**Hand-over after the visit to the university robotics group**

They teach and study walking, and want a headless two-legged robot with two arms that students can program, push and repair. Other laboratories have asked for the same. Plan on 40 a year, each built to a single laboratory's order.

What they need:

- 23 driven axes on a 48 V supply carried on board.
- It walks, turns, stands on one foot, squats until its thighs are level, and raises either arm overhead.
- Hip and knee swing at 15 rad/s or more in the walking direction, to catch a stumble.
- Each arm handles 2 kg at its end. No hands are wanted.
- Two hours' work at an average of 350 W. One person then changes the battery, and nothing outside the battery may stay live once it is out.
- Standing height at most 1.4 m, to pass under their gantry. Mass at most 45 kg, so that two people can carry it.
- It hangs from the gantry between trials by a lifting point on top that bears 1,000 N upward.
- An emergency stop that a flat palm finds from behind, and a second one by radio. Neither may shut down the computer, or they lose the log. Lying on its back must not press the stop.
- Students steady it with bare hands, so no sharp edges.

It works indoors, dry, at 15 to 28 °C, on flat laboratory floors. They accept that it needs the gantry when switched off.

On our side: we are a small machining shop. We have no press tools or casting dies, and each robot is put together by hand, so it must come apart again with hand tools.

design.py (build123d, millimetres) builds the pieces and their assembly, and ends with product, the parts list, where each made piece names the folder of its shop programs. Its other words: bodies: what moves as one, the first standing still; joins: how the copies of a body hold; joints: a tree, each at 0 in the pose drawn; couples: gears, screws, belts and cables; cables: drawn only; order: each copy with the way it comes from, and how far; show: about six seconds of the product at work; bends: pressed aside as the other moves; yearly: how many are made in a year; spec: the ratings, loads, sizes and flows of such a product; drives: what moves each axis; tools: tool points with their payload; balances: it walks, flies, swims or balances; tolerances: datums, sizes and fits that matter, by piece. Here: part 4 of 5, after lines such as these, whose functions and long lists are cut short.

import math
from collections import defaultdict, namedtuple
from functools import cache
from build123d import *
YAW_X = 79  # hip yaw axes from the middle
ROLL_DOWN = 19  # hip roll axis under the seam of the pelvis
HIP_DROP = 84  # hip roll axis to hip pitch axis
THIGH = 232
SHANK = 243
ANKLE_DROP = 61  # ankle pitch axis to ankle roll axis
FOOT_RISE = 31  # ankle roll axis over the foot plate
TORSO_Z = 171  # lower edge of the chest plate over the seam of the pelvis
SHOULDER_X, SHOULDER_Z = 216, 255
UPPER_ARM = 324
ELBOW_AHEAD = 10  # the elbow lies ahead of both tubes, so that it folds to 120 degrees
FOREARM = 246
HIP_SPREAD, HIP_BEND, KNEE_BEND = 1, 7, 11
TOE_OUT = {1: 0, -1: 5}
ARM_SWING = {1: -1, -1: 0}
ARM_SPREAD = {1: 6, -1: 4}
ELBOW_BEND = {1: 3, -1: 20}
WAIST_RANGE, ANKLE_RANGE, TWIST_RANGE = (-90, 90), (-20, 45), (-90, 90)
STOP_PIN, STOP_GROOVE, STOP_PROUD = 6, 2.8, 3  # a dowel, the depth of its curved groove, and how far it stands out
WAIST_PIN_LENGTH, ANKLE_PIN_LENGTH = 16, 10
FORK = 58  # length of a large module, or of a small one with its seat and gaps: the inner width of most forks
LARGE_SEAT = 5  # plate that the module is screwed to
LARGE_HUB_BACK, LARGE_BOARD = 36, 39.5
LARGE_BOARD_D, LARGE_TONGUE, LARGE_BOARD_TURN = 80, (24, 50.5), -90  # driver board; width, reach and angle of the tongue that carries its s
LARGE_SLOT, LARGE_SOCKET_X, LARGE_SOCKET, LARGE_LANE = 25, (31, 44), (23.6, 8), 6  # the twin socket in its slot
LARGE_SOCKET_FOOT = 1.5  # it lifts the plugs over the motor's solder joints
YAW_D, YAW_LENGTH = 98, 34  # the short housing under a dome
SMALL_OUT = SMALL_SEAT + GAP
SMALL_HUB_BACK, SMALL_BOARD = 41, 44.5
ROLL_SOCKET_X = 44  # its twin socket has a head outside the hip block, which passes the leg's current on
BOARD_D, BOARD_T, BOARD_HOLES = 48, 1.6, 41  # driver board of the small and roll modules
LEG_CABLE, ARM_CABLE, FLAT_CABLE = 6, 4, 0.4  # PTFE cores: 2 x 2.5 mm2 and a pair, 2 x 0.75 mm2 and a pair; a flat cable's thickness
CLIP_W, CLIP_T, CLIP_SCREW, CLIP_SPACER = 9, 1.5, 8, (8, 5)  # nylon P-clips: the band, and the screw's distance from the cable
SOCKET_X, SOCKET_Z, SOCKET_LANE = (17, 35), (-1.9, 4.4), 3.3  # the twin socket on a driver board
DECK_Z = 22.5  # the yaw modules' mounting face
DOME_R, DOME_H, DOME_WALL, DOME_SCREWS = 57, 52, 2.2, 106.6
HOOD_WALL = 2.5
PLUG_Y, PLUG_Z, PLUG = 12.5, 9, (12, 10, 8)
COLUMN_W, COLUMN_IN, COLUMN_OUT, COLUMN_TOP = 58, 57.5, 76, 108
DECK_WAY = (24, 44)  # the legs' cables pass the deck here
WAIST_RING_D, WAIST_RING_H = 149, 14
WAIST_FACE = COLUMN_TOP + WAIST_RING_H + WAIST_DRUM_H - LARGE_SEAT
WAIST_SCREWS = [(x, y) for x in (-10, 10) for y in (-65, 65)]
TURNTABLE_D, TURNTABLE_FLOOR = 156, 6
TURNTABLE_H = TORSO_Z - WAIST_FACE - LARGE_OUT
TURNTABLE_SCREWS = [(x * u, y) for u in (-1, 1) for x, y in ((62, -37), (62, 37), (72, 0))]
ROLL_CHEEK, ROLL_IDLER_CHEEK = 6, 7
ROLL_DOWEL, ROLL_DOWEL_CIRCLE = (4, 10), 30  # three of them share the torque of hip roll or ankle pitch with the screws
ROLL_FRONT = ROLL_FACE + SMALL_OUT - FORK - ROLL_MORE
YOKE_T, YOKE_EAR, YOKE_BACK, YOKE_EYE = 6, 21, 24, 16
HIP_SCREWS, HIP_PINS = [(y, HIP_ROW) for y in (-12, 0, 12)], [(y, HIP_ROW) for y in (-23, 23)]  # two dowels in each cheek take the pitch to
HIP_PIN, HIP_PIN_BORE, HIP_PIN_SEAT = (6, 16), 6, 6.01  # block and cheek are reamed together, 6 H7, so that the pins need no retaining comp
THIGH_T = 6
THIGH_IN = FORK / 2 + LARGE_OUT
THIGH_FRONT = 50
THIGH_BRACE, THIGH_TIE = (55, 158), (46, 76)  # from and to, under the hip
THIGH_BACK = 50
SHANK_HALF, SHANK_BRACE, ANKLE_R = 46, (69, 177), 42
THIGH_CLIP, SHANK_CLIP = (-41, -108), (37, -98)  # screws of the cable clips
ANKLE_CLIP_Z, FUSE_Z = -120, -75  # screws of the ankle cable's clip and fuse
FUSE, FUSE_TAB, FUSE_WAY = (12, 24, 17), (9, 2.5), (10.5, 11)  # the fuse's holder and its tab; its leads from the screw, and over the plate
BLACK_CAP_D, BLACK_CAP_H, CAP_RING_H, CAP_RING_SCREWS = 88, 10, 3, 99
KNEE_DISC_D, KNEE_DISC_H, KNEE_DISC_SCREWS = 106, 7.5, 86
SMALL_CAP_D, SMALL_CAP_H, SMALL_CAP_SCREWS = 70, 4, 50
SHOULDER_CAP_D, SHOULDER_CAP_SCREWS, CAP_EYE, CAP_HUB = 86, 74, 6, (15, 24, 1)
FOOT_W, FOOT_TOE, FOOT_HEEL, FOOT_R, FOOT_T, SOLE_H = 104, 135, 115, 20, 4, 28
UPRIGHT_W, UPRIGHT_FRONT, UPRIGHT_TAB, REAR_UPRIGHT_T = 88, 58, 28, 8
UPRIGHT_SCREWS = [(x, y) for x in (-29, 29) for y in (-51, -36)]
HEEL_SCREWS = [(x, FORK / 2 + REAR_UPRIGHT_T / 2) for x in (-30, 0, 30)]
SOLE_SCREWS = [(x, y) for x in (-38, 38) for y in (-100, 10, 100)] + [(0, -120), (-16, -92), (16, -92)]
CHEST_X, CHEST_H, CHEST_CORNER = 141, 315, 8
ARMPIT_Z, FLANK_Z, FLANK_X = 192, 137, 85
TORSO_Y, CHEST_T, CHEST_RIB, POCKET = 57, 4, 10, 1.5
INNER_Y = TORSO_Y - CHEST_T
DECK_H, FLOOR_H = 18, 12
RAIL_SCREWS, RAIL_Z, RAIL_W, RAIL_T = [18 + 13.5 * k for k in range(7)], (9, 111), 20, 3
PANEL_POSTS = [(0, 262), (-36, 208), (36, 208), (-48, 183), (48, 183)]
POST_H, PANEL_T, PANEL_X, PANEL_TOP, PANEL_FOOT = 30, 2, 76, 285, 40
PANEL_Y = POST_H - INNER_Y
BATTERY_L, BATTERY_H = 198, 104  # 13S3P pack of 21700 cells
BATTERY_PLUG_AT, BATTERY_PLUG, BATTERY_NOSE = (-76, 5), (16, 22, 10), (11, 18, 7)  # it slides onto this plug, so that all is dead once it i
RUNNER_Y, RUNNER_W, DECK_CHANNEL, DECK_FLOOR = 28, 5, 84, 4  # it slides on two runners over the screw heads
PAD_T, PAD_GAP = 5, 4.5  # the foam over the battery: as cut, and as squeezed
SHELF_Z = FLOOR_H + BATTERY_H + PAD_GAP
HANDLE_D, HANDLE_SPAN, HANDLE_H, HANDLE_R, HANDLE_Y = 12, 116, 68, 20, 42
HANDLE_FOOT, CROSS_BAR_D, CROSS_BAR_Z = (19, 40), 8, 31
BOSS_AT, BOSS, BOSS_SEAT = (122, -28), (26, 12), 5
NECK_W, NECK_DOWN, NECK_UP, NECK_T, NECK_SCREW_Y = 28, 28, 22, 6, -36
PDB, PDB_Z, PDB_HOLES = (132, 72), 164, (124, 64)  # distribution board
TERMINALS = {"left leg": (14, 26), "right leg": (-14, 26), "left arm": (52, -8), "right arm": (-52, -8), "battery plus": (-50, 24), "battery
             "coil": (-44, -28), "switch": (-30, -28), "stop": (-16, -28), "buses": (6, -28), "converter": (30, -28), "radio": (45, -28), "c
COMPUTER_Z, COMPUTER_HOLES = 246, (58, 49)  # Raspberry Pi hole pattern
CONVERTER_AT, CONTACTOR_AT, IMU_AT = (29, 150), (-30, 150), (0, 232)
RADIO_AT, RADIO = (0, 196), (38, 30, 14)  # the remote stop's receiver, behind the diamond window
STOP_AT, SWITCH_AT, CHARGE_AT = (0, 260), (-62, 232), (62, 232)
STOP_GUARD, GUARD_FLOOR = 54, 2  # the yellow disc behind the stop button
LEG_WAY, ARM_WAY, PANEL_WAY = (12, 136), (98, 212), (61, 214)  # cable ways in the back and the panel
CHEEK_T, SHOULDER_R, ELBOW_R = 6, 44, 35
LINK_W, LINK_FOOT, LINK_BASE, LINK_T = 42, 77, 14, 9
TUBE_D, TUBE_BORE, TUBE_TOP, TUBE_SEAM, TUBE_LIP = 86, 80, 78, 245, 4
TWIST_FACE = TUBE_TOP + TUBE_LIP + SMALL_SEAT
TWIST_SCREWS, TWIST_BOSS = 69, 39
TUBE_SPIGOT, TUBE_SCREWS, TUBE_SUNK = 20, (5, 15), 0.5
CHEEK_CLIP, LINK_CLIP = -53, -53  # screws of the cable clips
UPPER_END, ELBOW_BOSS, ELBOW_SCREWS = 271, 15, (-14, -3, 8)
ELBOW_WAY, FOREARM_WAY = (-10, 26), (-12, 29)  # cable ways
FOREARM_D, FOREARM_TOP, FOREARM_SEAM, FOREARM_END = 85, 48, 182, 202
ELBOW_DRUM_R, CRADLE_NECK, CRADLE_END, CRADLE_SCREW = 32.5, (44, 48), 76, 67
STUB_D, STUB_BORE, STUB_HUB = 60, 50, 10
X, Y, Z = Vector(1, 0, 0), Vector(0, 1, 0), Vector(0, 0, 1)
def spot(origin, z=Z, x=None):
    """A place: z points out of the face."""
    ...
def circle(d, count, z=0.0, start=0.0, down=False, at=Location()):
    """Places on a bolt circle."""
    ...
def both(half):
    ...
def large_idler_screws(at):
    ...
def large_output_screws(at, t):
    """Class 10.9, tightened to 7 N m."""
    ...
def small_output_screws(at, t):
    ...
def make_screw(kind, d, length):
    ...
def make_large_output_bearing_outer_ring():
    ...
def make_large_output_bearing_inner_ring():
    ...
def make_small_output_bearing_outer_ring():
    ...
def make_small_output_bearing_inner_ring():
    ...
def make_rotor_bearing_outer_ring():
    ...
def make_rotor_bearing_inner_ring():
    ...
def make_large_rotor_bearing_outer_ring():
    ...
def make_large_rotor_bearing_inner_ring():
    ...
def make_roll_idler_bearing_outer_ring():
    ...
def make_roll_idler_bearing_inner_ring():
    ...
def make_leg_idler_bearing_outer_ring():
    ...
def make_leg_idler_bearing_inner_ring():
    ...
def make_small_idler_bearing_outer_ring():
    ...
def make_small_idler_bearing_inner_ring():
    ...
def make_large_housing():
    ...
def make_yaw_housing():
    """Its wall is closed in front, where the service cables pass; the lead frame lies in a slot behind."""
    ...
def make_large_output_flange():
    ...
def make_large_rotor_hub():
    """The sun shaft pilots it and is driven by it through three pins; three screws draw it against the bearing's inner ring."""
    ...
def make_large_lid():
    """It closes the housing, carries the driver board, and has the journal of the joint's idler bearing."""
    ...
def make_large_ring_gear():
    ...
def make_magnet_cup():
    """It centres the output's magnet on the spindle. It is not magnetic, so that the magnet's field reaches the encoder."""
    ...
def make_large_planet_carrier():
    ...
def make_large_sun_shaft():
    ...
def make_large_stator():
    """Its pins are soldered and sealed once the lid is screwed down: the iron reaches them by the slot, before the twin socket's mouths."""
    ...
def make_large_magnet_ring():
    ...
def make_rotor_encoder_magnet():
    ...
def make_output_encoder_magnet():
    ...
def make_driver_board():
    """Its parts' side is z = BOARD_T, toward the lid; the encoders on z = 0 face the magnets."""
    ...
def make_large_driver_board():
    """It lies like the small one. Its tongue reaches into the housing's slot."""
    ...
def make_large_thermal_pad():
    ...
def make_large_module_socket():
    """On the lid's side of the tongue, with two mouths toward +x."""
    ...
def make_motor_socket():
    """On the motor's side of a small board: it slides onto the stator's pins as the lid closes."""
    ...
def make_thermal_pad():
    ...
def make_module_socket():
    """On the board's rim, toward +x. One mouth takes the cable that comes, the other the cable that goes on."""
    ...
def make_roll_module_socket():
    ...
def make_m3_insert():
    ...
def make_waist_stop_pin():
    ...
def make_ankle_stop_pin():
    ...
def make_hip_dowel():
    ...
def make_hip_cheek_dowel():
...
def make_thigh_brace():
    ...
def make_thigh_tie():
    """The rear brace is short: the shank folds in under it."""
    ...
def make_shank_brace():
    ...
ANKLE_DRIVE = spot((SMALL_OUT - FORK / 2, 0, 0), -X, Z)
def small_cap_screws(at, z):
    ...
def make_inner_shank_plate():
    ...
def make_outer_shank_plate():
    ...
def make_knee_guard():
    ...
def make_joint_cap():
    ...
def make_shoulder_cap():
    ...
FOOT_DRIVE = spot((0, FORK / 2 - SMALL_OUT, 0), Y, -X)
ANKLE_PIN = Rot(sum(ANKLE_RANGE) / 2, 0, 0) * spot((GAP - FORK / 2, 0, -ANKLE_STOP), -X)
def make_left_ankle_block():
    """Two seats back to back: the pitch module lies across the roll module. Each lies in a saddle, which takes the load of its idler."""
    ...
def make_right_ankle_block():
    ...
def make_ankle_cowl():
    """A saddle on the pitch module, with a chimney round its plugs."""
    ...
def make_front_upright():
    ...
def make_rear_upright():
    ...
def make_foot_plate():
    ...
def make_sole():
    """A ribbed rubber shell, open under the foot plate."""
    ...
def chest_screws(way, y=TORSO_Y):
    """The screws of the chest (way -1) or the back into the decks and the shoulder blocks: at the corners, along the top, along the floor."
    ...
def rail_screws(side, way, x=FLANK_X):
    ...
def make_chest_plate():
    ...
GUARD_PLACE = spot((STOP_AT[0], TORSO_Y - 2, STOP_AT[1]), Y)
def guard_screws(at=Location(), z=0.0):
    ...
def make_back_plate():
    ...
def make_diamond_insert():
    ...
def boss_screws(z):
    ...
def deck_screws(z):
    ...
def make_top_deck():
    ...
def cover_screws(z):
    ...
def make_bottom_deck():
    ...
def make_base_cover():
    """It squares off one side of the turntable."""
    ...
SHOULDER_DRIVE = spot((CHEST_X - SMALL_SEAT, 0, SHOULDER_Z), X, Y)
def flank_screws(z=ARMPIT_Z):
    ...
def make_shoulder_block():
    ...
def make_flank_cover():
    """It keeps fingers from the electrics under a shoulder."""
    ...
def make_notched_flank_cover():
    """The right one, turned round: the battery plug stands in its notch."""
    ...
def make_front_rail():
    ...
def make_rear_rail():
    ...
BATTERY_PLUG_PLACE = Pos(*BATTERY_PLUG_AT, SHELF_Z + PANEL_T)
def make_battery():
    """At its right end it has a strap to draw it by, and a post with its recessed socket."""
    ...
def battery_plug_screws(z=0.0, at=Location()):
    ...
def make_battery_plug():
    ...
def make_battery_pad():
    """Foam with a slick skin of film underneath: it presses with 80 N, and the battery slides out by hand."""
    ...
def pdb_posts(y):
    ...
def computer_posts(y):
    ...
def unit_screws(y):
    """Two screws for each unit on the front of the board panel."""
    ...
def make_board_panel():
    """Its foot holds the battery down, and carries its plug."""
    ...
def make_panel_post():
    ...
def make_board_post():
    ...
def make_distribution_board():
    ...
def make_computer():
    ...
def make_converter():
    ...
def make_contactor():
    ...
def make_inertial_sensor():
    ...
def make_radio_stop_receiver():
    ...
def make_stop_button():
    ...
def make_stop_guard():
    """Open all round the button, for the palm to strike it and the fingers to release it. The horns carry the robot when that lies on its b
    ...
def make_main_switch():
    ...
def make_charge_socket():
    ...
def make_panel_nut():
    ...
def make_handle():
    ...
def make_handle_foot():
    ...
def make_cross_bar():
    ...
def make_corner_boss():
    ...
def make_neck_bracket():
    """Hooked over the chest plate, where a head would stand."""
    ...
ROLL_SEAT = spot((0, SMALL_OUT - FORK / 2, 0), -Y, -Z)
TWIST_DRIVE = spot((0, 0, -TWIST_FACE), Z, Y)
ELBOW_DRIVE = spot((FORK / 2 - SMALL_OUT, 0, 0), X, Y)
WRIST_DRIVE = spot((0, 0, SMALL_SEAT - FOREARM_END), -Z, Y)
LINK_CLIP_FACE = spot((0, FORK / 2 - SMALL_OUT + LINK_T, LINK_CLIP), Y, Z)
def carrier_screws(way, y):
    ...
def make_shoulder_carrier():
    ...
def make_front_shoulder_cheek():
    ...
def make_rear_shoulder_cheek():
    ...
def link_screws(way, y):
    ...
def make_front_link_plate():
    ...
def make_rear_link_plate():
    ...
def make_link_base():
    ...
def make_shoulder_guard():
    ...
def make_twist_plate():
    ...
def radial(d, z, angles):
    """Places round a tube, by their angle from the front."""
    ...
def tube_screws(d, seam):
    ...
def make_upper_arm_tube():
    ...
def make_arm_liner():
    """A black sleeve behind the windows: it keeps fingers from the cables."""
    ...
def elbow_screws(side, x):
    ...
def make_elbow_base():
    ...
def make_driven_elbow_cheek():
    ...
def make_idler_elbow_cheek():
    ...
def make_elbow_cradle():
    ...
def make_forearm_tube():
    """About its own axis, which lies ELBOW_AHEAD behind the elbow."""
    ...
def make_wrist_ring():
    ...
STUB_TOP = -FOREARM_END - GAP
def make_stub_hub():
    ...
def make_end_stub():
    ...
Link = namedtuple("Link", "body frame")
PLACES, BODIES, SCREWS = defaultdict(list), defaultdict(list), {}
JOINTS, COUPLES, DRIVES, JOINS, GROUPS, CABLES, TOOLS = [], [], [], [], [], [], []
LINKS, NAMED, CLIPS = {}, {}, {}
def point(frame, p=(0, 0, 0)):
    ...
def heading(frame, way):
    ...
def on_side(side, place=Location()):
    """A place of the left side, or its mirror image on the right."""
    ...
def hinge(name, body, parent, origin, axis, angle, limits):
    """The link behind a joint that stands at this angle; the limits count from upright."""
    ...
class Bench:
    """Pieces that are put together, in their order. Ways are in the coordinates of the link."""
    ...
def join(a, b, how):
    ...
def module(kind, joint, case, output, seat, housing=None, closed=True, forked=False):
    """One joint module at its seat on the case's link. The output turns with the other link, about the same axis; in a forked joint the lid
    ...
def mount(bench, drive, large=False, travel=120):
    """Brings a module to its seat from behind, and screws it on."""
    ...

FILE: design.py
def cable_clip(bench, name, d, link, face, spacer=False):
    """A P-clip, closed round its cable and screwed down."""
    way = Vector(heading(face, Z))
    if spacer:
        bench.put("Clip spacer", link, face, way, 10)
        face = face * Pos(0, 0, CLIP_SPACER[1])
    bench.put("Leg cable clip" if d == LEG_CABLE else "Arm cable clip", link, face, way, 12)
    bench.screw("button", 4, 12 if spacer else 8, link, [face * Pos(0, 0, 2 * CLIP_T)])
    CLIPS[name] = Link(link.body, link.frame * face * Pos(-CLIP_SCREW - d / 2, 0, d / 2 + CLIP_T))


def eye_plug(bench, cap, link, face):
    join(bench.put("Eye plug", link, face, Vector(heading(face, Z)), 10), cap, "press")


def press_pin(bench, piece, holder, link, face, depth):
    join(bench.put(piece, link, face * Pos(0, 0, -depth), Vector(heading(face, Z)), depth + 4), holder, "press")


def cable_bushes(bench, piece, wall, link, faces):
    for face in faces:
        join(bench.put(piece, link, face, Vector(heading(face, Z)), 6), wall, "press")


def small_caps(bench, piece, link, faces):
    for face in faces:
        eye_plug(bench, bench.put(piece, link, face, Vector(heading(face, Z)), 20), link, face * Pos(0, 0, SMALL_CAP_H))
        bench.screw("countersunk", 3, 8, link, small_cap_screws(face, SMALL_CAP_H))
        if piece == "Shoulder cap":
            bench.screw("countersunk", 2.5, 8, link, circle(SHOULDER_CAP_SCREWS, 6, SMALL_CAP_H, at=face))


def black_cap(bench, link, face):
    for piece in ("Black cap", "Cap ring"):
        bench.put(piece, link, face, Vector(heading(face, Z)), 20)
    bench.screw("countersunk", 2.5, 8, link, circle(CAP_RING_SCREWS, 6, CAP_RING_H, 30, at=face))


def build_leg(robot, pelvis, side):
    hand, out = "left" if side > 0 else "right", X * side
    own = lambda places: [on_side(side, p) for p in places]
    yoke = hinge(hand + " hip yaw", hand + " hip yoke", pelvis, (side * YAW_X, 0, 0), Z * side, TOE_OUT[side], (-45, 45))
    hip = hinge(hand + " hip roll", hand + " hip", yoke, (side * ROLL_X, 0, -ROLL_DOWN), Y * -side, HIP_SPREAD, (-15, 45))
    drum = Link(hip.body, hip.frame * Pos(0, 0, -HIP_DROP))
    thigh = hinge(hand + " hip pitch", hand + " thigh", drum, (0, 0, 0), -X, HIP_BEND, (-45, 110))
    shank = hinge(hand + " knee", hand + " shank", thigh, (0, 0, -THIGH), X, KNEE_BEND, (0, 145))
    ankle = hinge(hand + " ankle pitch", hand + " ankle", shank, (0, 0, -SHANK), -X, KNEE_BEND - HIP_BEND, ANKLE_RANGE)
    foot = hinge(hand + " ankle roll", hand + " foot", ankle, (0, 0, -ANKLE_DROP), Y * -side, -HIP_SPREAD, (-30, 30))

    yaw = module("large", hand + " hip yaw", pelvis, yoke, yaw_drive(side), ("Yaw housing", yaw_drive(side)), closed=False)
    mount(robot, yaw, large=True)
    for piece, y in (("Power plug", PLUG_Y), ("Bus plug", -PLUG_Y)):
        join(yaw.lid.put(piece, yaw.fixed, Pos(DOME_R + 5 - PLUG[0] / 2, y, -PLUG_Z), X, 30), yaw.cover, "glue")
    yaw.lid.put("Pelvis hood", yaw.fixed, way=-Z, travel=60)
    yaw.lid.screw("button", 3, 8, yaw.fixed, [HOOD_SCREW * Pos(0, 0, HOOD_WALL - 0.5)])
    robot.take(yaw.lid, pelvis)
    robot.screw("countersunk", 3, 10, pelvis, dome_screws(side))
    fork = robot.put(hand.capitalize() + " hip yoke", yoke, way=-Z)
    robot.screw("countersunk", 5, 16, yaw.turned, large_output_screws(Location(), YOKE_T))
    roll = module("roll", hand + " hip roll", hip, yoke, on_side(side, ROLL_DRIVE), (hand.capitalize() + " hip block", Location()), forked=True)
    axle = Link(yoke.body, yoke.frame * Pos(side * ROLL_X, 0, -ROLL_DOWN))
    join(roll.idler, roll.put("Yoke cheek", axle, way=-Y, travel=30), "glue")
    robot.take(roll, axle, [Y * -6, Z * -100])
    robot.screw("cap", 4, 12, roll.turned, small_output_screws(Location(), ROLL_CHEEK))
    for face in roll_dowels(Location(), ROLL_CHEEK):
        press_pin(robot, "Hip dowel", fork, roll.turned, face, ROLL_DOWEL[1])
    robot.screw("cap", 4, 12, axle, yoke_cheek_screws())

    joint = Bench(hand + " ankle")
    press_pin(joint, "Ankle stop pin", joint.put(hand.capitalize() + " ankle block", ankle), ankle, on_side(side, ANKLE_PIN), ANKLE_PIN_LENGTH - STOP_PROUD)
    pitch = module("ankle", hand + " ankle pitch", ankle, shank, on_side(side, ANKLE_DRIVE), forked=True)
    tilt = module("small", hand + " ankle roll", ankle, foot, on_side(side, Pos(0, 0, -ANKLE_DROP) * FOOT_DRIVE), forked=True)
    mount(joint, pitch)
    mount(joint, tilt)
    join(joint.put("Ankle cowl", ankle, way=out, travel=60), pitch.body, "glue")
    joint.put("Rear upright", foot, way=Y)
    joint.screw("cap", 4, 14, tilt.turned, small_output_screws(Location(), REAR_UPRIGHT_T))
    join(tilt.idler, joint.put("Front upright", foot, way=-Y, travel=40), "glue")
    under = Pos(0, 0, -FOOT_RISE)
    joint.put("Foot plate", foot, under, -Z)
    joint.screw("countersunk", 4, 10, foot, [under * spot((x, y, -FOOT_T), -Z) for x, y in UPRIGHT_SCREWS + HEEL_SCREWS])
    plate = f"Foot plate-{len(PLACES['Foot plate'])}"
    join(joint.put("Sole", foot, under * Pos(0, 0, -FOOT_T), -Z), plate, "glue")
    joint.screw("button", 4, 8, foot, [under * spot((x, y, -FOOT_T - 4), -Z) for x, y in SOLE_SCREWS])

    leg = Bench(hand + " leg")
    truss = leg.put("Inner shank plate", shank, on_side(side))
    cable_clip(leg, hand + " knee", LEG_CABLE, shank, spot((-side * FORK / 2, *SHANK_CLIP), out, Y))
    knee = module("large", hand + " knee", shank, thigh, on_side(side, KNEE_DRIVE), forked=True)
    mount(leg, knee, large=True)
    leg.put("Knee guard", knee.fixed, way=-Z)
    leg.take(joint, shank, out)
    leg.screw("button", 4, 10, pitch.turned, small_output_screws(Location(), LARGE_SEAT))
    for face in roll_dowels(Location(), LARGE_SEAT):
        press_pin(leg, "Ankle dowel", truss, pitch.turned, face, ROLL_DOWEL[1])
    wall = Bench(hand + " outer shank plate")
    plate = wall.put("Outer shank plate", shank, on_side(side))
    cable_clip(wall, hand + " ankle", ARM_CABLE, shank, spot((side * FORK / 2, -SHANK_CLIP[0], ANKLE_CLIP_Z), -out, -Y))
    face = spot((side * FORK / 2, 0, FUSE_Z), -out, Y)
    wall.put("Ankle fuse", shank, face, -out, 25)
    wall.screw("button", 4, 8, shank, [face * Pos(0, 0, FUSE_TAB[1])])
    leg.take(wall, shank, out)
    leg.screw("countersunk", 4, 10, knee.fixed, large_idler_screws(Location()))
    join(pitch.idler, plate, "glue")
    for way in (-1, 1):
        leg.put("Shank brace", shank, Rot(0, 0, 90 + 90 * way), Y * way)
        leg.screw("button", 3, 8, shank, brace_screws(SHANK_BRACE, FORK / 2 + LARGE_SEAT, SHANK_HALF, way, LARGE_SEAT))
    small_caps(leg, "Joint cap", shank, [spot((way * (FORK / 2 + LARGE_SEAT), 0, -SHANK), X * way) for way in (1, -1)])

    joint = Bench(hand + " hip drum")
    joint.put("Inner hip cheek", drum, on_side(side))
    swing = module("large", hand + " hip pitch", drum, thigh, on_side(side, HIP_DRIVE), forked=True)
    mount(joint, swing, large=True)
    joint.put("Outer hip cheek", drum, on_side(side), out)
    joint.screw("countersunk", 4, 10, swing.fixed, large_idler_screws(Location()))
    leg.put("Inner thigh plate", thigh, Pos(-side * (THIGH_IN + THIGH_T / 2), 0, 0), -out)
    leg.screw("cap", 5, 16, knee.turned, large_output_screws(Location(), THIGH_T))
    leg.take(joint, thigh, out)
    leg.screw("cap", 5, 16, swing.turned, large_output_screws(Location(), THIGH_T))
    wall = Bench(hand + " outer thigh plate")
    plate = wall.put("Outer thigh plate", thigh, Pos(side * (THIGH_IN + THIGH_T / 2), 0, 0))
    cable_clip(wall, hand + " thigh", LEG_CABLE, thigh, spot((side * THIGH_IN, *THIGH_CLIP), -out, -Y))
    leg.take(wall, thigh, out)
    for drive in (swing, knee):
        join(drive.idler, plate, "glue")
    half = THIGH_IN + THIGH_T
    for piece, span, y, way in (("Thigh brace", THIGH_BRACE, THIGH_FRONT, -1), ("Thigh tie", THIGH_TIE, THIGH_BACK, 1)):
        leg.put(piece, thigh, Rot(0, 0, 90 + 90 * way), Y * way)
        leg.screw("button", 3, 8, thigh, brace_screws(span, half, y, way, THIGH_T))
    for face in own([spot((half, 0, 0), X), spot((-half, 0, 0), -X), spot((half, 0, -THIGH), X)]):
        black_cap(leg, thigh, face)
    face = spot((-side * half, 0, -THIGH), -out)
    eye_plug(leg, leg.put("Knee disc", thigh, face, -out, 20), thigh, face * Pos(0, 0, KNEE_DISC_H))
    leg.screw("cap", 4, 8, thigh, circle(KNEE_DISC_SCREWS, 8, 3, at=face))
    return leg, drum, roll.body


def build_arm(robot, torso, side):
    hand, out = "left" if side > 0 else "right", X * side
    own = lambda places: [on_side(side, p) for p in places]
    carrier = hinge(hand + " shoulder pitch", hand + " shoulder", torso, (side * SHOULDER_X, 0, SHOULDER_Z), -X, ARM_SWING[side], (-60, 170))
    link = hinge(hand + " shoulder roll", hand + " shoulder link", carrier, (0, 0, 0), Y * -side, ARM_SPREAD[side], (-10, 120))
    upper = hinge(hand + " arm twist", hand + " upper arm", link, (0, 0, 0), Z * side, 0, TWIST_RANGE)
    elbow = hinge(hand + " elbow", hand + " forearm", upper, (0, -ELBOW_AHEAD, -UPPER_ARM), -X, ELBOW_BEND[side], (0, 120))
    forearm = Link(elbow.body, elbow.frame * Pos(0, ELBOW_AHEAD, 0))
    stub = hinge(hand + " forearm twist", hand + " stub", forearm, (0, 0, 0), Z * side, 0, TWIST_RANGE)

    block = Bench(hand + " shoulder block")
    block.put("Shoulder block", torso, on_side(side))
    pitch = module("small", hand + " shoulder pitch", torso, carrier, on_side(side, SHOULDER_DRIVE))
    mount(block, pitch)
    block.put("Shoulder carrier", carrier, on_side(side), out)
    block.screw("cap", 4, 12, pitch.turned, small_output_screws(Location(), 6))
    robot.take(block, torso, Y, 150)
    robot.put("Flank cover" if side > 0 else "Notched flank cover", torso, on_side(side), out, 80)
    robot.screw("button", 3, 10, torso, own(flank_screws(ARMPIT_Z - 3)), sunk=40)

    wrist = Bench(hand + " wrist")
    wrist.put("Wrist ring", forearm)
    spin = module("small", hand + " forearm twist", forearm, stub, WRIST_DRIVE)
    mount(wrist, spin)
    wrist.put("Stub hub", stub, way=-Z)
    wrist.screw("cap", 4, 12, spin.turned, small_output_screws(Location(), STUB_HUB - 4))
    TOOLS.append({"on": wrist.put("End stub", stub, way=-Z), "at": point(stub.frame, (0, 0, -FOREARM)), "payload_kg": 2})  # with the upper arm hanging for good, at full reach for seconds
    wrist.screw("button", 4, 10, stub, radial(STUB_D, STUB_TOP - STUB_HUB / 2, (180,)))

    lower = Bench(hand + " forearm")
    lower.put("Elbow cradle", elbow)
    bend = module("small", hand + " elbow", elbow, upper, ELBOW_DRIVE, forked=True)
    mount(lower, bend)
    lower.put("Forearm tube", forearm, way=-Z)
    lower.screw("cap", 5, 25, forearm, radial(FOREARM_D - 14, -CRADLE_SCREW, (90, 270)))
    lower.take(wrist, forearm, -Z)
    lower.screw("countersunk", 3, 6, forearm, tube_screws(FOREARM_D, FOREARM_SEAM))
    fork = Link(upper.body, upper.frame * Pos(0, -ELBOW_AHEAD, -UPPER_ARM))
    lower.put("Driven elbow cheek", fork, way=X)
    lower.screw("button", 4, 12, bend.turned, small_output_screws(Location(), CHEEK_T))
    cable_bushes(lower, "Small cable bush", lower.put("Elbow base", upper), upper, [Pos(*ELBOW_WAY, 3 - UPPER_END)])
    lower.screw("countersunk", 4, 12, upper, elbow_screws(1, FORK / 2 + CHEEK_T))
    join(bend.idler, lower.put("Idler elbow cheek", fork, way=-X), "glue")
    lower.screw("countersunk", 4, 12, upper, elbow_screws(-1, FORK / 2 + CHEEK_T))
    small_caps(lower, "Joint cap", fork, [spot((way * (FORK / 2 + CHEEK_T), 0, 0), X * way) for way in (1, -1)])

    arm = Bench(hand + " arm")
    arm.put("Twist plate", upper, TWIST_DRIVE)
    twist = module("small", hand + " arm twist", upper, link, TWIST_DRIVE)
    mount(arm, twist)
    tube = arm.put("Upper arm tube", upper, travel=200)
    arm.screw("countersunk", 3, 8, upper, circle(TWIST_SCREWS, 6, -TUBE_TOP, 90))
    join(arm.put("Arm liner", upper, way=-Z, travel=200), tube, "glue")
    arm.put("Link base", link)
    arm.screw("cap", 4, 16, twist.turned, small_output_screws(Location(), 11))
    arm.take(lower, upper, -Z)
    arm.screw("countersunk", 3, 6, upper, tube_screws(TUBE_D - 2 * TUBE_SUNK, TUBE_SEAM))
    drum = Bench(hand + " shoulder drum")
    drum.put("Front link plate", link)
    roll = module("small", hand + " shoulder roll", link, carrier, ROLL_SEAT, forked=True)
    mount(drum, roll)
    drum.put("Shoulder guard", roll.fixed, way=-Z)
    arm.take(drum, link)
    arm.put("Rear link plate", link, way=Y)
    for way in (-1, 1):
        arm.screw("countersunk", 4, 16, link, link_screws(way, FORK / 2 - SMALL_OUT + LINK_T))
    # The cheeks are alike above and below, so the right arm takes them turned over.
    over = Rot(0, 90 - 90 * side, 0)
    arm.put("Front shoulder cheek", carrier, over, -Y)
    arm.screw("button", 4, 12, roll.turned, small_output_screws(Location(), CHEEK_T))
    join(roll.idler, arm.put("Rear shoulder cheek", carrier, over, Y), "glue")
    small_caps(arm, "Shoulder cap", carrier, [spot((0, way * (FORK / 2 + CHEEK_T), 0), Y * way) for way in (1, -1)])
    cable_clip(arm, hand + " shoulder", ARM_CABLE, carrier, spot((side * CHEEK_CLIP, FORK / 2 + CHEEK_T, 0), Y, Z), spacer=True)
    cable_clip(arm, hand + " shoulder link", ARM_CABLE, link, LINK_CLIP_FACE)
    return arm, carrier


def build_chest(torso):
    panel, back = Bench("board panel"), PANEL_Y + PANEL_T
    sheet = panel.put("Board panel", torso)
    cable_bushes(panel, "Large cable bush", sheet, torso, [spot((x, back, PANEL_WAY[1]), Y) for x in both(PANEL_WAY[0])])
    for piece, (x, z) in (("Converter", CONVERTER_AT), ("Contactor", CONTACTOR_AT), ("Inertial sensor", IMU_AT), ("Radio stop receiver", RADIO_AT)):
        panel.put(piece, torso, spot((x, PANEL_Y, z), -Y), -Y)
    panel.screw("button", 2.5, 6, torso, unit_screws(back))
    for place in pdb_posts(back) + computer_posts(back):
        panel.put("Board post", torso, place, Y, 20)
        panel.screw("button", 2.5, 6, torso, [place * spot((0, 0, -PANEL_T), -Z)])
    join(panel.put("Battery pad", torso, Pos(0, PANEL_Y + 22, SHELF_Z - PAD_T), -Z), sheet, "glue")  # drawn as cut: the battery squeezes it by a tenth
    panel.put("Battery plug", torso, BATTERY_PLUG_PLACE, travel=30)
    panel.screw("button", 3, 8, torso, battery_plug_screws(-PANEL_T, BATTERY_PLUG_PLACE))

    chest = Bench("chest")
    plate = chest.put("Chest plate", torso)
    join(chest.put("Diamond insert", torso, way=Y), plate, "glue")
    for x, z in PANEL_POSTS:
        chest.put("Panel post", torso, spot((x, -INNER_Y, z), Y), Y, 20)
    chest.screw("countersunk", 2.5, 8, torso, [spot((x, -TORSO_Y, z), -Y) for x, z in PANEL_POSTS])
    chest.take(panel, torso, Y)
    chest.screw("button", 2.5, 6, torso, [spot((x, back, z), Y) for x, z in PANEL_POSTS])
    chest.put("Distribution board", torso, spot((0, back + 10, PDB_Z), Y), Y)
    chest.put("Computer", torso, spot((0, back + 10, COMPUTER_Z), Y), Y)
    chest.screw("button", 2.5, 6, torso, pdb_posts(back + 10 + BOARD_T) + computer_posts(back + 10 + BOARD_T))
    return chest


def build_top(torso):
    top, handle, up = Bench("top deck"), Bench("handle"), Pos(0, HANDLE_Y, CHEST_H)
    top.put("Top deck", torso)
    bar = handle.put("Cross bar", torso, up * spot((0, 0, CROSS_BAR_Z), X))
    feet = [handle.put("Handle foot", torso, up * on_side(side, spot((HANDLE_SPAN / 2, 0, 0), Z, -X)), X * side, 20) for side in (1, -1)]
    bow = handle.put("Handle", torso, up, travel=60)
    for foot in feet:
        join(bar, foot, "glue")
        join(foot, bow, "glue")
    top.take(handle, torso)
    top.screw("cap", 6, 30, torso, [spot((x, HANDLE_Y, CHEST_H - DECK_H), -Z) for x in both(HANDLE_SPAN / 2)])
    top.put("Neck bracket", torso, Pos(0, 0, CHEST_H))
    top.screw("cap", 4, 10, torso, [spot((0, NECK_SCREW_Y, CHEST_H - 3), -Z)])
    return top


def build_back(torso):
    back = Bench("back")
    plate = back.put("Back plate", torso)
    for piece, (x, z) in (("Leg cable grip", LEG_WAY), ("Arm cable grip", ARM_WAY)):
        cable_bushes(back, piece, plate, torso, [spot((side * x, TORSO_Y - 2, z), Y) for side in (1, -1)])
    horns = Bench("stop guard")
    horns.inserts(3, horns.put("Stop guard", torso, GUARD_PLACE), torso, guard_screws(GUARD_PLACE))
    back.take(horns, torso, Y, 40)
    back.screw("button", 3, 8, torso, guard_screws(GUARD_PLACE, 2 - CHEST_T))
    for piece, (x, z), lift in (("Stop button", STOP_AT, GUARD_FLOOR), ("Main switch", SWITCH_AT, 0), ("Charge socket", CHARGE_AT, 0)):
        back.put(piece, torso, spot((x, TORSO_Y - 2 + lift, z), Y), Y, 70)
        back.put("Panel nut", torso, spot((x, INNER_Y, z), -Y), -Y, 40)
    return back


def torso_screws(robot, torso, way):
    corners, small, floor = chest_screws(way)
    robot.screw("countersunk", 3, 10, torso, corners)
    robot.screw("countersunk", 2.5, 8, torso, small)
    for side in (1, -1):
        if way > 0 > side:  # the battery goes in last, and only the right rear rail closes its bay
            robot.put("Battery", torso, way=-X, travel=BATTERY_L + 60)
        robot.put("Front rail" if way < 0 else "Rear rail", torso, Pos(side * (FLANK_X + RAIL_T / 2), 0, 0), X * side, 30)
        robot.screw("cap", 4, 8, torso, rail_screws(side, way, FLANK_X + RAIL_T))

def build_robot():
    spread, bend, lean = (math.radians(a) for a in (HIP_SPREAD, HIP_BEND, KNEE_BEND - HIP_BEND))
    seam = SOLE_H + FOOT_T + FOOT_RISE + (ANKLE_DROP + SHANK * math.cos(lean) + THIGH * math.cos(bend) + HIP_DROP) * math.cos(spread) + ROLL_DOWN
    robot, pelvis = Bench("robot"), Link("pelvis", Pos(0, 0, seam))
    LINKS["pelvis"] = pelvis
    cable_bushes(robot, "Leg cable grip", robot.put("Pelvis frame", pelvis), pelvis, [Pos(x, DECK_WAY[1], DECK_Z) for x in both(DECK_WAY[0])])
    legs = [build_leg(robot, pelvis, side) for side in (1, -1)]
    apron = Bench("skirt")
    skirt = apron.put("Pelvis skirt", pelvis)
    for end in SKIRT_ENDS:
        join(apron.put("Skirt flap", pelvis, end, Vector(heading(end, X)), 30), skirt, "glue")
    robot.take(apron, pelvis, -Z)
    for piece, way in (("Front column", -1), ("Rear column", 1)):
        robot.put(piece, pelvis, way=Y * way)
        robot.screw("cap", 4, 12, pelvis, column_screws(way, COLUMN_OUT))
    robot.put("Column tie", pelvis)
    robot.screw("button", 4, 25, pelvis, tie_screws(-1) + tie_screws(1))

    torso = hinge("waist", "torso", pelvis, (0, 0, TORSO_Z), Z, 0, WAIST_RANGE)
    robot.put("Waist ring", pelvis, Pos(0, 0, COLUMN_TOP))
    drum = Bench("waist drum")
    drum.put("Waist drum", pelvis, Pos(0, 0, COLUMN_TOP + WAIST_RING_H))
    waist = module("large", "waist", pelvis, torso, WAIST_DRIVE)
    mount(drum, waist, large=True)
    robot.take(drum, pelvis)
    robot.screw("cap", 5, 45, pelvis, [Pos(x, y, WAIST_FACE + LARGE_SEAT - 5.5) for x, y in WAIST_SCREWS])
    table, under = Bench("turntable"), Pos(0, 0, -TURNTABLE_H)
    press_pin(table, "Waist stop pin", table.put("Turntable", torso, under), torso, under * WAIST_PIN, WAIST_PIN_LENGTH - STOP_PROUD)
    robot.take(table, torso)
    robot.screw("cap", 5, 16, waist.turned, large_output_screws(Location(), TURNTABLE_FLOOR))
    floor = Bench("floor")
    for side in (1, -1):
        floor.inserts(3, floor.put("Base cover", torso, on_side(side), X * side), torso, [on_side(side, s) for s in cover_screws(0)[:2]])
    floor.put("Bottom deck", torso)
    floor.screw("button", 3, 8, torso, cover_screws(DECK_FLOOR))
    robot.take(floor, torso)
    robot.screw("cap", 4, 12, torso, [Pos(x, y, DECK_FLOOR) for x, y in TURNTABLE_SCREWS])
    robot.take(build_chest(torso), torso, -Y)
    robot.screw("cap", 4, 10, torso, chest_screws(-1)[2])
    arms = [build_arm(robot, torso, side) for side in (1, -1)]
    robot.take(build_top(torso), torso)
    torso_screws(robot, torso, -1)
    for place in boss_screws(CHEST_H):
        robot.put("Corner boss", torso, place)
    robot.screw("cap", 5, 30, torso, boss_screws(CHEST_H + BOSS_SEAT))
    robot.screw("button", 5, 25, torso, deck_screws(CHEST_H))
    robot.take(build_back(torso), torso, Y)
    robot.screw("cap", 4, 10, torso, chest_screws(1)[2])
    torso_screws(robot, torso, 1)
    for leg, drum, block in legs:
        robot.take(leg, drum, -Z)
        for face in on_hip_tab(1, HIP_PINS) + on_hip_tab(-1, HIP_PINS):
            press_pin(robot, "Hip cheek dowel", block, drum, face, HIP_PIN[1])
        robot.screw("countersunk", 5, 12, drum, on_hip_tab(1, HIP_SCREWS) + on_hip_tab(-1, HIP_SCREWS))
    for side, (arm, carrier) in zip((1, -1), arms):
        robot.take(arm, carrier, X * side)
        robot.screw("cap", 4, 12, carrier, [on_side(side, s) for way in (-1, 1) for s in carrier_screws(way, FORK / 2 + CHEEK_T)])
    return robot


ROBOT = build_robot()


# ================================================================ cables
# A way is a list of (link, point, direction), in the coordinates of each link.
# The plugs on the cables' ends, and the terminating plug in the last socket of each limb, are left out


def cable(d, *way, finish="black rubber"):
    CABLES.append({"d": d, "finish": finish, "through": [[link.body, point(link.frame, p), heading(link.frame, Vector(on).normalized())] for link, p, on in way]})


MOUTH = {"large": (LARGE_SOCKET_X[1], LARGE_LANE, BOARD_T + LARGE_SOCKET_FOOT + LARGE_SOCKET[1] / 2), "roll": (ROLL_SOCKET_X, LARGE_LANE, sum(SOCKET_Z) / 2), "small": (SOCKET_X[1], SOCKET_LANE, sum(SOCKET_Z) / 2)}
MOUTH["ankle"] = MOUTH["small"]


def socket(drive, toward, out, lane):
    """Where a cable leaves a module: straight out, or by an angled plug along the axis, on the mouth that lies toward this way."""
    board, (x, y, z) = drive.board, MOUTH[drive.kind]
    y = math.copysign(y, Vector(heading(board.frame, Y)).dot(Vector(toward)))
    at, on = {"out": ((x, y, z), X), "output": ((x - 3, y, SOCKET_Z[0]), -Z), "lid": ((x - 3, y, SOCKET_Z[1]), Z)}[out]
    return board, at, on * lane


def clipped(name, toward):
    """Through a clip, from the end that lies away from this way."""
    way = Y * math.copysign(1, Vector(heading(CLIPS[name].frame, Y)).dot(toward))
    return [(CLIPS[name], way * reach, way) for reach in both(CLIP_W / 2)]


def into(drive, toward, out="out"):
    return socket(drive, toward, out, -1)


def out_of(drive, toward, out="out"):
    return socket(drive, toward, out, 1)


def terminal(name, way=1):
    """A plug on the distribution board; a cable leaves it (way 1) or comes to it."""
    x, y = TERMINALS[name]
    return LINKS["torso"], (x, PANEL_Y + PANEL_T + 10 + BOARD_T, PDB_Z - y), Y * way


def wire_leg(side):
    hand, s = "left" if side > 0 else "right", side
    yaw, roll, swing, knee, pitch, tilt = (NAMED[f"{hand} {joint}"] for joint in ("hip yaw", "hip roll", "hip pitch", "knee", "ankle pitch", "ankle roll"))
    torso, pelvis, hip, thigh, shank, ankle = (LINKS[name] for name in ("torso", "pelvis", *(f"{hand} {link}" for link in ("hip", "thigh", "shank", "ankle"))))
    out, mouth = X * s, LARGE_BOARD + MOUTH["large"][2]
    dome_z, lane = DECK_Z + mouth, mouth - FORK / 2

    # from the torso, in a loop behind the waist; the waist module sits in the right leg's chain
    loop = [terminal(hand + " leg"), (torso, (s * LEG_WAY[0], TORSO_Y - 3, LEG_WAY[1]), Y), (torso, (s * 16, 112, 76), -Z)]
    if side > 0:
        cable(LEG_CABLE, *loop, (pelvis, (2, 102, 104), -Z), (pelvis, (50, 104, 52), X), into(yaw, out))
    else:
        waist = NAMED["waist"]
        cable(LEG_CABLE, *loop, (pelvis, (-14, 118, 140), (-0.2, 0, -1)), (pelvis, (-50, 92, 102), (-0.5, -0.8, -0.3)), into(waist, Y))
        cable(LEG_CABLE, out_of(waist, -Y), (pelvis, (-64, 62, 106), (-0.5, 1, 0.2)), (pelvis, (-78, 86, 108), (-0.4, 1, -0.2)), (pelvis, (-85, 102, 87), -Z), (pelvis, (-85, 82, dome_z), -Y), into(yaw, out))
    way_x, way_y, roll_y = s * DECK_WAY[0], DECK_WAY[1], ROLL_FRONT + 7.75
    cable(LEG_CABLE, out_of(yaw, -out), (pelvis, (s * 52, 78, 70), (-s, 0.1, 0)), (pelvis, (s * 26, 55, 58), (-s * 0.25, -0.9, -0.9)), (pelvis, (way_x, way_y, DECK_Z + 1), -Z),
          (pelvis, (way_x, way_y, DECK_Z - 4), -Z), (pelvis, (s * 10, 16, -12), (-s * 0.4, -1, -0.2)), (pelvis, (s * 5, roll_y + 18, -14), (s * 0.2, -1, 0)), (pelvis, (s * 28, roll_y - 3, -14), out), into(roll, Z))
    cable(LEG_CABLE, out_of(roll, -Z), (hip, (-s * 67, -1, -8), (0, 1, -0.1)), (hip, (-s * 50, 42, -14), (s * 0.6, 0.8, -0.1)), (hip, (-s * 10, 62, -19), (s, 0, -0.1)), into(swing, Z))

    # behind the hip drum; a turn inside the thigh pays out as the hip bends; behind the knee, and up into the knee module
    turn = [(thigh, (s * x, y, z), (s * u, v, w)) for x, y, z, u, v, w in ((-22, -14, -104, -0.1, -0.2, -1), (-18, 8, -130, 0.2, 1, 0), (-6, 28, -104, 0.3, 0, 1), (14, 0, -74, 0.6, -1, 0))]
    cable(LEG_CABLE, out_of(swing, -Z), (hip, (s * 4, 80, 34 - HIP_DROP), (-s * 0.5, 0.5, -0.8)), (thigh, (-s * 8, 34, -50), (-s * 0.3, -0.8, -0.55)), *turn, *clipped(hand + " thigh", -Z),
          (thigh, (0, 26, 62 - THIGH), (0, 0.8, -0.6)), (shank, (0, 62, -6), (-s * 0.1, 0, -1)), (shank, (-s * 16, 38, -56), (-s * 0.3, -0.55, -0.8)), *clipped(hand + " knee", -Z),
          (shank, (-s * 4, 16, -126), (s, -0.5, 0)), (shank, (s * lane, LARGE_LANE, -100), Z), into(knee, Y), finish="light grey plastic")
    lane = SMALL_OUT - FORK / 2 + SMALL_BOARD + sum(SOCKET_Z) / 2
    fuse_in, fuse_out = ((shank, (s * (FORK / 2 - FUSE_WAY[1]), -FUSE_WAY[0], FUSE_Z - z), -Z) for z in both(FUSE[1] / 2))
    cable(LEG_CABLE, out_of(knee, -Y), fuse_in, finish="light grey plastic")
    cable(ARM_CABLE, fuse_out, *clipped(hand + " ankle", -Z), (shank, (s * 16, 22, -160), -Z), (ankle, (s * lane, -SOCKET_LANE, 54), -Z), into(pitch, -Y), finish="light grey plastic")
    cable(ARM_CABLE, out_of(pitch, Y), (ankle, (s * 17, 22, 54), (-s * 0.3, 1, 0)), (ankle, (0, 48, 14), (-s * 0.3, 0.1, -1)), (ankle, (-s * 22, 44, -30), (-s * 0.6, -0.4, -0.7)), (ankle, (-s * 32, 14, -ANKLE_DROP + 8), (0, -1, -0.35)), into(tilt, Z, "output"))

    for way in (1, -1):  # from the service plugs, bonded to the dome outside the housing's wall, to the rim of the driver board
        back = -LARGE_BOARD - BOARD_T
        points = [((YAW_D / 2 + 2, way * 9.5, -PLUG_Z - PLUG[2] / 2), -Z), ((YAW_D / 2 + 0.45, way * 2.5, -21), -Z), ((YAW_D / 2 + 0.3, way * 2.5, -YAW_LENGTH + 0.5), (-0.1, 0, -1)), ((47, way * 2.5, -38), (-0.7, 0, -1)),
                  ((43, way * 2.5, back + 0.4), -X), ((LARGE_BOARD_D / 2 - 2, way * 2.5, back - 1), -X)]
        cable(FLAT_CABLE, *[(yaw.fixed, p, on) for p, on in points], finish="amber plastic")


def wire_arm(side):
    hand, s = "left" if side > 0 else "right", side
    pitch, roll, twist, bend, spin = (NAMED[f"{hand} {joint}"] for joint in ("shoulder pitch", "shoulder roll", "arm twist", "elbow", "forearm twist"))
    torso, carrier, link, upper, elbow = (LINKS[name] for name in ("torso", *(f"{hand} {link}" for link in ("shoulder", "shoulder link", "upper arm", "forearm"))))
    out, socket_z, lane = X * s, -TWIST_FACE - SMALL_BOARD - sum(SOCKET_Z) / 2, SMALL_OUT - FORK / 2 + SMALL_BOARD + sum(SOCKET_Z) / 2
    cable(ARM_CABLE, terminal(hand + " arm"), (torso, (s * 46, 22, 204), (-s * 0.2, 0.5, 1)), (torso, (s * 52, 30, 244), (s * 0.4, 0.1, 1)), (torso, (s * 76, 32, SHOULDER_Z + SOCKET_LANE), out), into(pitch, Z, "lid"))
    # This loop hangs close behind the back plate, and is long enough to follow the arm overhead
    slack = [(torso, (s * x, y, z), (s * u, v, w)) for x, y, z, u, v, w in ((86, 74, 198, -0.7, 0, -0.7), (58, 66, 152, -0.1, -0.1, -1), (74, 63, 136, 1, 0, 0.1), (120, 64, 192, 0.5, 0, 0.9), (140, 62, 228, 0.45, -0.4, 0.8))]
    cable(ARM_CABLE, out_of(pitch, -Z, "output"), (torso, (s * 112, 31, 233), -Z), (torso, (s * ARM_WAY[0], INNER_Y, ARM_WAY[1]), Y), (torso, (s * ARM_WAY[0], TORSO_Y, ARM_WAY[1]), Y), *slack, *clipped(hand + " shoulder", out),
          (carrier, (s * 6, 46, 4), out), (link, (s * 34, 43, -32), -Z), *clipped(hand + " shoulder link", -out), (link, (-s * 24, 38, -62), (-s, 0, 0.1)), (link, (-s * 39, 24, -59), (0, -1, 0.1)), (link, (-s * 22, lane - 11, -56), (s, 0.2, 0.1)), into(roll, -out))
    cable(ARM_CABLE, out_of(roll, out), (link, (s * 18, lane - 5, -55), (s, 0.1, -0.3)), (link, (s * 32, 29, -59), (s * 0.2, 1, -0.2)), (link, (17, 52, -66) if side > 0 else (-30, 54, -68), (-1, 0.6, -0.35) if side > 0 else (0.2, 1, -0.5)),
          (upper, (-16, 76 if side > 0 else 82, -118), (0.2, -0.2, -0.9)), (upper, (s * SOCKET_LANE, TUBE_D / 2 + 2, socket_z), -Y), into(twist, out))
    coil = [(upper, (24 * math.sin(a), 24 * math.cos(a), -168 - 11 * a), (math.cos(a), -math.sin(a), -0.45)) for a in (math.radians(turn) for turn in (45, 135, 225, 300))]  # it pays out as the elbow bends
    cable(ARM_CABLE, out_of(twist, -out, "lid"), *coil, (upper, (*ELBOW_WAY, -UPPER_END + 8), -Z), (upper, (-12, 28, -UPPER_END - 7), (-0.2, 0.6, -1)), (upper, (-lane, 45 if side > 0 else 53, -UPPER_ARM + 18), (-0.1, -0.1 * s, -1)), into(bend, Z))
    way = FOREARM_WAY[0], FOREARM_WAY[1] + ELBOW_AHEAD
    cable(ARM_CABLE, out_of(bend, -Z), (elbow, (-lane + 2, 52, -19), (0.2, 0.1, -1)), (elbow, (*way, -FOREARM_TOP - 2), -Z), (elbow, (-SOCKET_LANE, SOCKET_X[1] - 3 + ELBOW_AHEAD, -120), -Z), into(spin, -X, "lid"))


def wire_torso():
    torso, front = LINKS["torso"], PANEL_Y - 12
    way_x, way_z = PANEL_WAY

    def through_panel(d, name, start, dx, dz, loop=16, finish="black rubber"):
        """From a unit on the front of the panel to its plug."""
        x = math.copysign(way_x, start[1][0]) + dx
        cable(d, start, (torso, (x, PANEL_Y, way_z + dz), Y), (torso, ((x + TERMINALS[name][0]) / 2, loop, (way_z + dz + PDB_Z - TERMINALS[name][1]) / 2), (TERMINALS[name][0] - x, 0, PDB_Z - TERMINALS[name][1] - way_z - dz)), terminal(name, -1), finish=finish)

    plug = Link(torso.body, torso.frame * BATTERY_PLUG_PLACE)
    cable(4, (plug, (3, -5, BATTERY_PLUG[2]), Z), (torso, (-76, 18, 152), (0, 1, 0)), (torso, (-64, 34, 144), (1, 0, -0.3)), (torso, (-50, 18, 140), -Y), terminal("battery plus", -1), finish="red rubber")
    cable(4, (plug, (3, 5, BATTERY_PLUG[2]), Z), (torso, (-52, 38, 156), (1, 0.4, 0)), (torso, (26, 40, 150), X), terminal("battery minus", -1))
    for name, x, dx, dz, loop, d in (("contact in", -52, -4, 0, 16, 4), ("contact out", -40, 1, 4, 30, 4), ("coil", -25, 3, -3, 5, 2.5)):
        through_panel(d, name, (torso, (x, front - 8, CONTACTOR_AT[1] + 20), Z), dx, dz, loop, "red rubber" if d > 3 else "black rubber")
    through_panel(3, "converter", (torso, (52, front - 4, CONVERTER_AT[1] + 20), Z), 0, -4)
    through_panel(2.5, "radio", (torso, (RADIO_AT[0] + RADIO[0] / 2, PANEL_Y - 8, RADIO_AT[1]), X), 5, -2, 10)
    board, edge = PANEL_Y + PANEL_T + 10 + BOARD_T, COMPUTER_Z - 28
    cable(3, (torso, (24, front, CONVERTER_AT[1] + 20), Z), (torso, (way_x - 4, PANEL_Y, way_z + 3), Y), (torso, (40, -6, edge - 14), -X), (torso, (24, board + 1.5, edge), Z))  # 5 V
    cable(2.5, (torso, (IMU_AT[0] + 13, PANEL_Y - 6, IMU_AT[1]), X), (torso, (48, front - 2, 224), (1, 0, -0.3)), (torso, (way_x + 3, PANEL_Y, way_z + 3), Y), (torso, (68, -6, 226), (-0.1, 0.4, 1)), (torso, (54, -2, COMPUTER_Z - 10), -X))  # USB
    cable(4, (torso, (0, board + 12, COMPUTER_Z - 14), Y), (torso, (0, 22, 212), -Z), terminal("buses", -1))
    for name, (x, z), depth in (("stop", STOP_AT, 28 - GUARD_FLOOR), ("switch", SWITCH_AT, 20), ("charge", CHARGE_AT, 14)):
        x1, z1 = TERMINALS[name][0], PDB_Z - TERMINALS[name][1]
        cable(2.5, (torso, (x, TORSO_Y - 2 - depth, z), -Y), (torso, ((x + x1) / 2, 14, (z + z1) / 2), (x1 - x, 0, z1 - z)), terminal(name, -1))


for side in (1, -1):
    wire_leg(side)
    wire_arm(side)
wire_torso()


def copies(piece, shape):
    return [place * shape for place in PLACES[piece]]


if __name__ == "__main__":
    assembly = Compound(children=[
        *copies("Pelvis frame", make_pelvis_frame()),  # Pelvis frame
        *copies("Leg cable grip", make_leg_cable_grip()),  # Leg cable grip
        *copies("Yaw housing", make_yaw_housing()),  # Yaw housing
        *copies("Large output bearing outer ring", make_large_output_bearing_outer_ring()),  # Large output bearing outer ring
        *copies("Large output bearing inner ring", make_large_output_bearing_inner_ring()),  # Large output bearing inner ring
        *copies("Large ring gear", make_large_ring_gear()),  # Large ring gear
        *copies("Large planet carrier", make_large_planet_carrier()),  # Large planet carrier
        *copies("Large sun shaft", make_large_sun_shaft()),  # Large sun shaft
        *copies("Large output flange", make_large_output_flange()),  # Large output flange
        *copies("Large stator", make_large_stator()),  # Large stator
        *copies("Large rotor bearing outer ring", make_large_rotor_bearing_outer_ring()),  # Large rotor bearing outer ring
        *copies("Large rotor bearing inner ring", make_large_rotor_bearing_inner_ring()),  # Large rotor bearing inner ring
        *copies("Rotor bearing outer ring", make_rotor_bearing_outer_ring()),  # Rotor bearing outer ring
        *copies("Rotor bearing inner ring", make_rotor_bearing_inner_ring()),  # Rotor bearing inner ring
        *copies("Large rotor hub", make_large_rotor_hub()),  # Large rotor hub
        *copies("Large magnet ring", make_large_magnet_ring()),  # Large magnet ring
        *copies("Rotor encoder magnet", make_rotor_encoder_magnet()),  # Rotor encoder magnet
        *copies("Magnet cup", make_magnet_cup()),  # Magnet cup
        *copies("Output encoder magnet", make_output_encoder_magnet()),  # Output encoder magnet
        *copies("Yaw dome", make_yaw_dome()),  # Yaw dome
        *copies("Large thermal pad", make_large_thermal_pad()),  # Large thermal pad
        *copies("Large driver board", make_large_driver_board()),  # Large driver board
        *copies("Large module socket", make_large_module_socket()),  # Large module socket
        *copies("Thermal pad", make_thermal_pad()),  # Thermal pad
        *copies("Driver board", make_driver_board()),  # Driver board
        *copies("Module socket", make_module_socket()),  # Module socket
        *copies("Motor socket", make_motor_socket()),  # Motor socket
        *copies("Power plug", make_power_plug()),  # Power plug
        *copies("Bus plug", make_bus_plug()),  # Bus plug
        *copies("Pelvis hood", make_pelvis_hood()),  # Pelvis hood
        *copies("Left hip yoke", make_left_hip_yoke()),  # Left hip yoke
        *copies("Left hip block", make_left_hip_block()),  # Left hip block
        *copies("Small output bearing outer ring", make_small_output_bearing_outer_ring()),  # Small output bearing outer ring
        *copies("Small output bearing inner ring", make_small_output_bearing_inner_ring()),  # Small output bearing inner ring
        *copies("Roll ring gear", make_roll_ring_gear()),  # Roll ring gear
        *copies("Roll planet carrier", make_roll_planet_carrier()),  # Roll planet carrier
        *copies("Roll sun shaft", make_roll_sun_shaft()),  # Roll sun shaft
        *copies("Roll output flange", make_roll_output_flange()),  # Roll output flange
        *copies("Roll clamp disc", make_roll_clamp_disc()),  # Roll clamp disc
        *copies("Roll stator", make_roll_stator()),  # Roll stator
        *copies("Roll rotor hub", make_roll_rotor_hub()),  # Roll rotor hub
        *copies("Roll magnet ring", make_roll_magnet_ring()),  # Roll magnet ring
        *copies("Rotor nut", make_rotor_nut()),  # Rotor nut
        *copies("Roll lid", make_roll_lid()),  # Roll lid
        *copies("Roll module socket", make_roll_module_socket()),  # Roll module socket
        *copies("Yoke cheek", make_yoke_cheek()),  # Yoke cheek
        *copies("Roll idler bearing outer ring", make_roll_idler_bearing_outer_ring()),  # Roll idler bearing outer ring
        *copies("Roll idler bearing inner ring", make_roll_idler_bearing_inner_ring()),  # Roll idler bearing inner ring
        *copies("Small idler bearing outer ring", make_small_idler_bearing_outer_ring()),  # Small idler bearing outer ring
        *copies("Small idler bearing inner ring", make_small_idler_bearing_inner_ring()),  # Small idler bearing inner ring
        *copies("Hip dowel", make_hip_dowel()),  # Hip dowel
        *copies("Hip cheek dowel", make_hip_cheek_dowel()),  # Hip cheek dowel
        *copies("Left ankle block", make_left_ankle_block()),  # Left ankle block
        *copies("Ankle stop pin", make_ankle_stop_pin()),  # Ankle stop pin
        *copies("Ankle ring gear", make_small_ring_gear()),  # Ankle ring gear
        *copies("Ankle planet carrier", make_ankle_planet_carrier()),  # Ankle planet carrier
        *copies("Ankle sun shaft", make_ankle_sun_shaft()),  # Ankle sun shaft
        *copies("Ankle stator", make_small_stator()),  # Ankle stator
        *copies("Ankle magnet ring", make_small_magnet_ring()),  # Ankle magnet ring
        *copies("Ankle dowel", make_hip_dowel()),  # Ankle dowel
        *copies("Ankle fuse", make_ankle_fuse()),  # Ankle fuse
        *copies("Small housing", make_small_housing()),  # Small housing
        *copies("Small ring gear", make_small_ring_gear()),  # Small ring gear
        *copies("Small planet carrier", make_small_planet_carrier()),  # Small planet carrier
        *copies("Small sun shaft", make_small_sun_shaft()),  # Small sun shaft
        *copies("Small output flange", make_small_output_flange()),  # Small output flange
        *copies("Small stator", make_small_stator()),  # Small stator
        *copies("Small rotor hub", make_small_rotor_hub()),  # Small rotor hub
        *copies("Small magnet ring", make_small_magnet_ring()),  # Small magnet ring
        *copies("Small lid", make_small_lid()),  # Small lid
        *copies("Ankle cowl", make_ankle_cowl()),  # Ankle cowl
        *copies("Rear upright", make_rear_upright()),  # Rear upright
        *copies("Front upright", make_front_upright()),  # Front upright
        *copies("Foot plate", make_foot_plate()),  # Foot plate
        *copies("Sole", make_sole()),  # Sole
        *copies("Inner shank plate", make_inner_shank_plate()),  # Inner shank plate
        *copies("Leg cable clip", make_leg_cable_clip()),  # Leg cable clip
        *copies("Arm cable clip", make_arm_cable_clip()),  # Arm cable clip
        *copies("Clip spacer", make_clip_spacer()),  # Clip spacer
        *copies("Large housing", make_large_housing()),  # Large housing
        *copies("Large lid", make_large_lid()),  # Large lid
        *copies("Knee guard", make_knee_guard()),  # Knee guard
        *copies("Outer shank plate", make_outer_shank_plate()),  # Outer shank plate
        *copies("Shank brace", make_shank_brace()),  # Shank brace
        *copies("Joint cap", make_joint_cap()),  # Joint cap
        *copies("Eye plug", make_eye_plug()),  # Eye plug
        *copies("Inner hip cheek", make_inner_hip_cheek()),  # Inner hip cheek
        *copies("Outer hip cheek", make_outer_hip_cheek()),  # Outer hip cheek
        *copies("Inner thigh plate", make_inner_thigh_plate()),  # Inner thigh plate
        *copies("Outer thigh plate", make_outer_thigh_plate()),  # Outer thigh plate
        *copies("Leg idler bearing outer ring", make_leg_idler_bearing_outer_ring()),  # Leg idler bearing outer ring
        *copies("Leg idler bearing inner ring", make_leg_idler_bearing_inner_ring()),  # Leg idler bearing inner ring
        *copies("Thigh brace", make_thigh_brace()),  # Thigh brace
        *copies("Thigh tie", make_thigh_tie()),  # Thigh tie
        *copies("Black cap", make_black_cap()),  # Black cap
        *copies("Cap ring", make_cap_ring()),  # Cap ring
        *copies("Knee disc", make_knee_disc()),  # Knee disc
        *copies("Right hip yoke", make_right_hip_yoke()),  # Right hip yoke
        *copies("Right hip block", make_right_hip_block()),  # Right hip block
        *copies("Right ankle block", make_right_ankle_block()),  # Right ankle block
        *copies("Pelvis skirt", make_pelvis_skirt()),  # Pelvis skirt
        *copies("Skirt flap", make_skirt_flap()),  # Skirt flap
        *copies("Front column", make_front_column()),  # Front column
        *copies("Rear column", make_rear_column()),  # Rear column
        *copies("Column tie", make_column_tie()),  # Column tie
        *copies("Waist ring", make_waist_ring()),  # Waist ring

        *copies("Waist drum", make_waist_drum()),  # Waist drum
        *copies("Turntable", make_turntable()),  # Turntable
        *copies("Waist stop pin", make_waist_stop_pin()),  # Waist stop pin
        *copies("Base cover", make_base_cover()),  # Base cover
        *copies("M3 insert", make_m3_insert()),  # M3 insert
        *copies("Bottom deck", make_bottom_deck()),  # Bottom deck
        *copies("Board panel", make_board_panel()),  # Board panel
        *copies("Large cable bush", make_large_cable_bush()),  # Large cable bush
        *copies("Converter", make_converter()),  # Converter
        *copies("Contactor", make_contactor()),  # Contactor
        *copies("Inertial sensor", make_inertial_sensor()),  # Inertial sensor
        *copies("Radio stop receiver", make_radio_stop_receiver()),  # Radio stop receiver
        *copies("Board post", make_board_post()),  # Board post
        *copies("Battery pad", make_battery_pad()),  # Battery pad
        *copies("Battery plug", make_battery_plug()),  # Battery plug
        *copies("Chest plate", make_chest_plate()),  # Chest plate
        *copies("Diamond insert", make_diamond_insert()),  # Diamond insert
        *copies("Panel post", make_panel_post()),  # Panel post
        *copies("Distribution board", make_distribution_board()),  # Distribution board
        *copies("Computer", make_computer()),  # Computer
        *copies("Shoulder block", make_shoulder_block()),  # Shoulder block
        *copies("Flank cover", make_flank_cover()),  # Flank cover
        *copies("Notched flank cover", make_notched_flank_cover()),  # Notched flank cover
        *copies("Shoulder carrier", make_shoulder_carrier()),  # Shoulder carrier
        *copies("Wrist ring", make_wrist_ring()),  # Wrist ring
        *copies("Stub hub", make_stub_hub()),  # Stub hub
        *copies("End stub", make_end_stub()),  # End stub
        *copies("Elbow cradle", make_elbow_cradle()),  # Elbow cradle
        *copies("Forearm tube", make_forearm_tube()),  # Forearm tube
        *copies("Driven elbow cheek", make_driven_elbow_cheek()),  # Driven elbow cheek
        *copies("Elbow base", make_elbow_base()),  # Elbow base
        *copies("Small cable bush", make_small_cable_bush()),  # Small cable bush
        *copies("Idler elbow cheek", make_idler_elbow_cheek()),  # Idler elbow cheek
        *copies("Twist plate", make_twist_plate()),  # Twist plate
        *copies("Upper arm tube", make_upper_arm_tube()),  # Upper arm tube
        *copies("Arm liner", make_arm_liner()),  # Arm liner
        *copies("Link base", make_link_base()),  # Link base
        *copies("Front link plate", make_front_link_plate()),  # Front link plate
        *copies("Shoulder guard", make_shoulder_guard()),  # Shoulder guard
        *copies("Rear link plate", make_rear_link_plate()),  # Rear link plate
        *copies("Front shoulder cheek", make_front_shoulder_cheek()),  # Front shoulder cheek
        *copies("Rear shoulder cheek", make_rear_shoulder_cheek()),  # Rear shoulder cheek
        *copies("Shoulder cap", make_shoulder_cap()),  # Shoulder cap
        *copies("Top deck", make_top_deck()),  # Top deck
        *copies("Cross bar", make_cross_bar()),  # Cross bar
        *copies("Handle foot", make_handle_foot()),  # Handle foot
        *copies("Handle", make_handle()),  # Handle
        *copies("Neck bracket", make_neck_bracket()),  # Neck bracket
        *copies("Front rail", make_front_rail()),  # Front rail
        *copies("Corner boss", make_corner_boss()),  # Corner boss
        *copies("Battery", make_battery()),  # Battery
        *copies("Back plate", make_back_plate()),  # Back plate
        *copies("Arm cable grip", make_arm_cable_grip()),  # Arm cable grip
        *copies("Stop guard", make_stop_guard()),  # Stop guard
        *copies("Stop button", make_stop_button()),  # Stop button
        *copies("Panel nut", make_panel_nut()),  # Panel nut
        *copies("Main switch", make_main_switch()),  # Main switch
        *copies("Charge socket", make_charge_socket()),  # Charge socket
        *copies("Rear rail", make_rear_rail()),  # Rear rail
        *copies("M2.5x6 button screw, thread lock", make_screw("button", 2.5, 6)),  # M2.5x6 button screw, thread lock
        *copies("M3x8 button screw, thread lock", make_screw("button", 3, 8)),  # M3x8 button screw, thread lock
        *copies("M3x10 button screw, thread lock", make_screw("button", 3, 10)),  # M3x10 button screw, thread lock
        *copies("M4x8 button screw, thread lock", make_screw("button", 4, 8)),  # M4x8 button screw, thread lock
        *copies("M4x10 button screw, thread lock", make_screw("button", 4, 10)),  # M4x10 button screw, thread lock
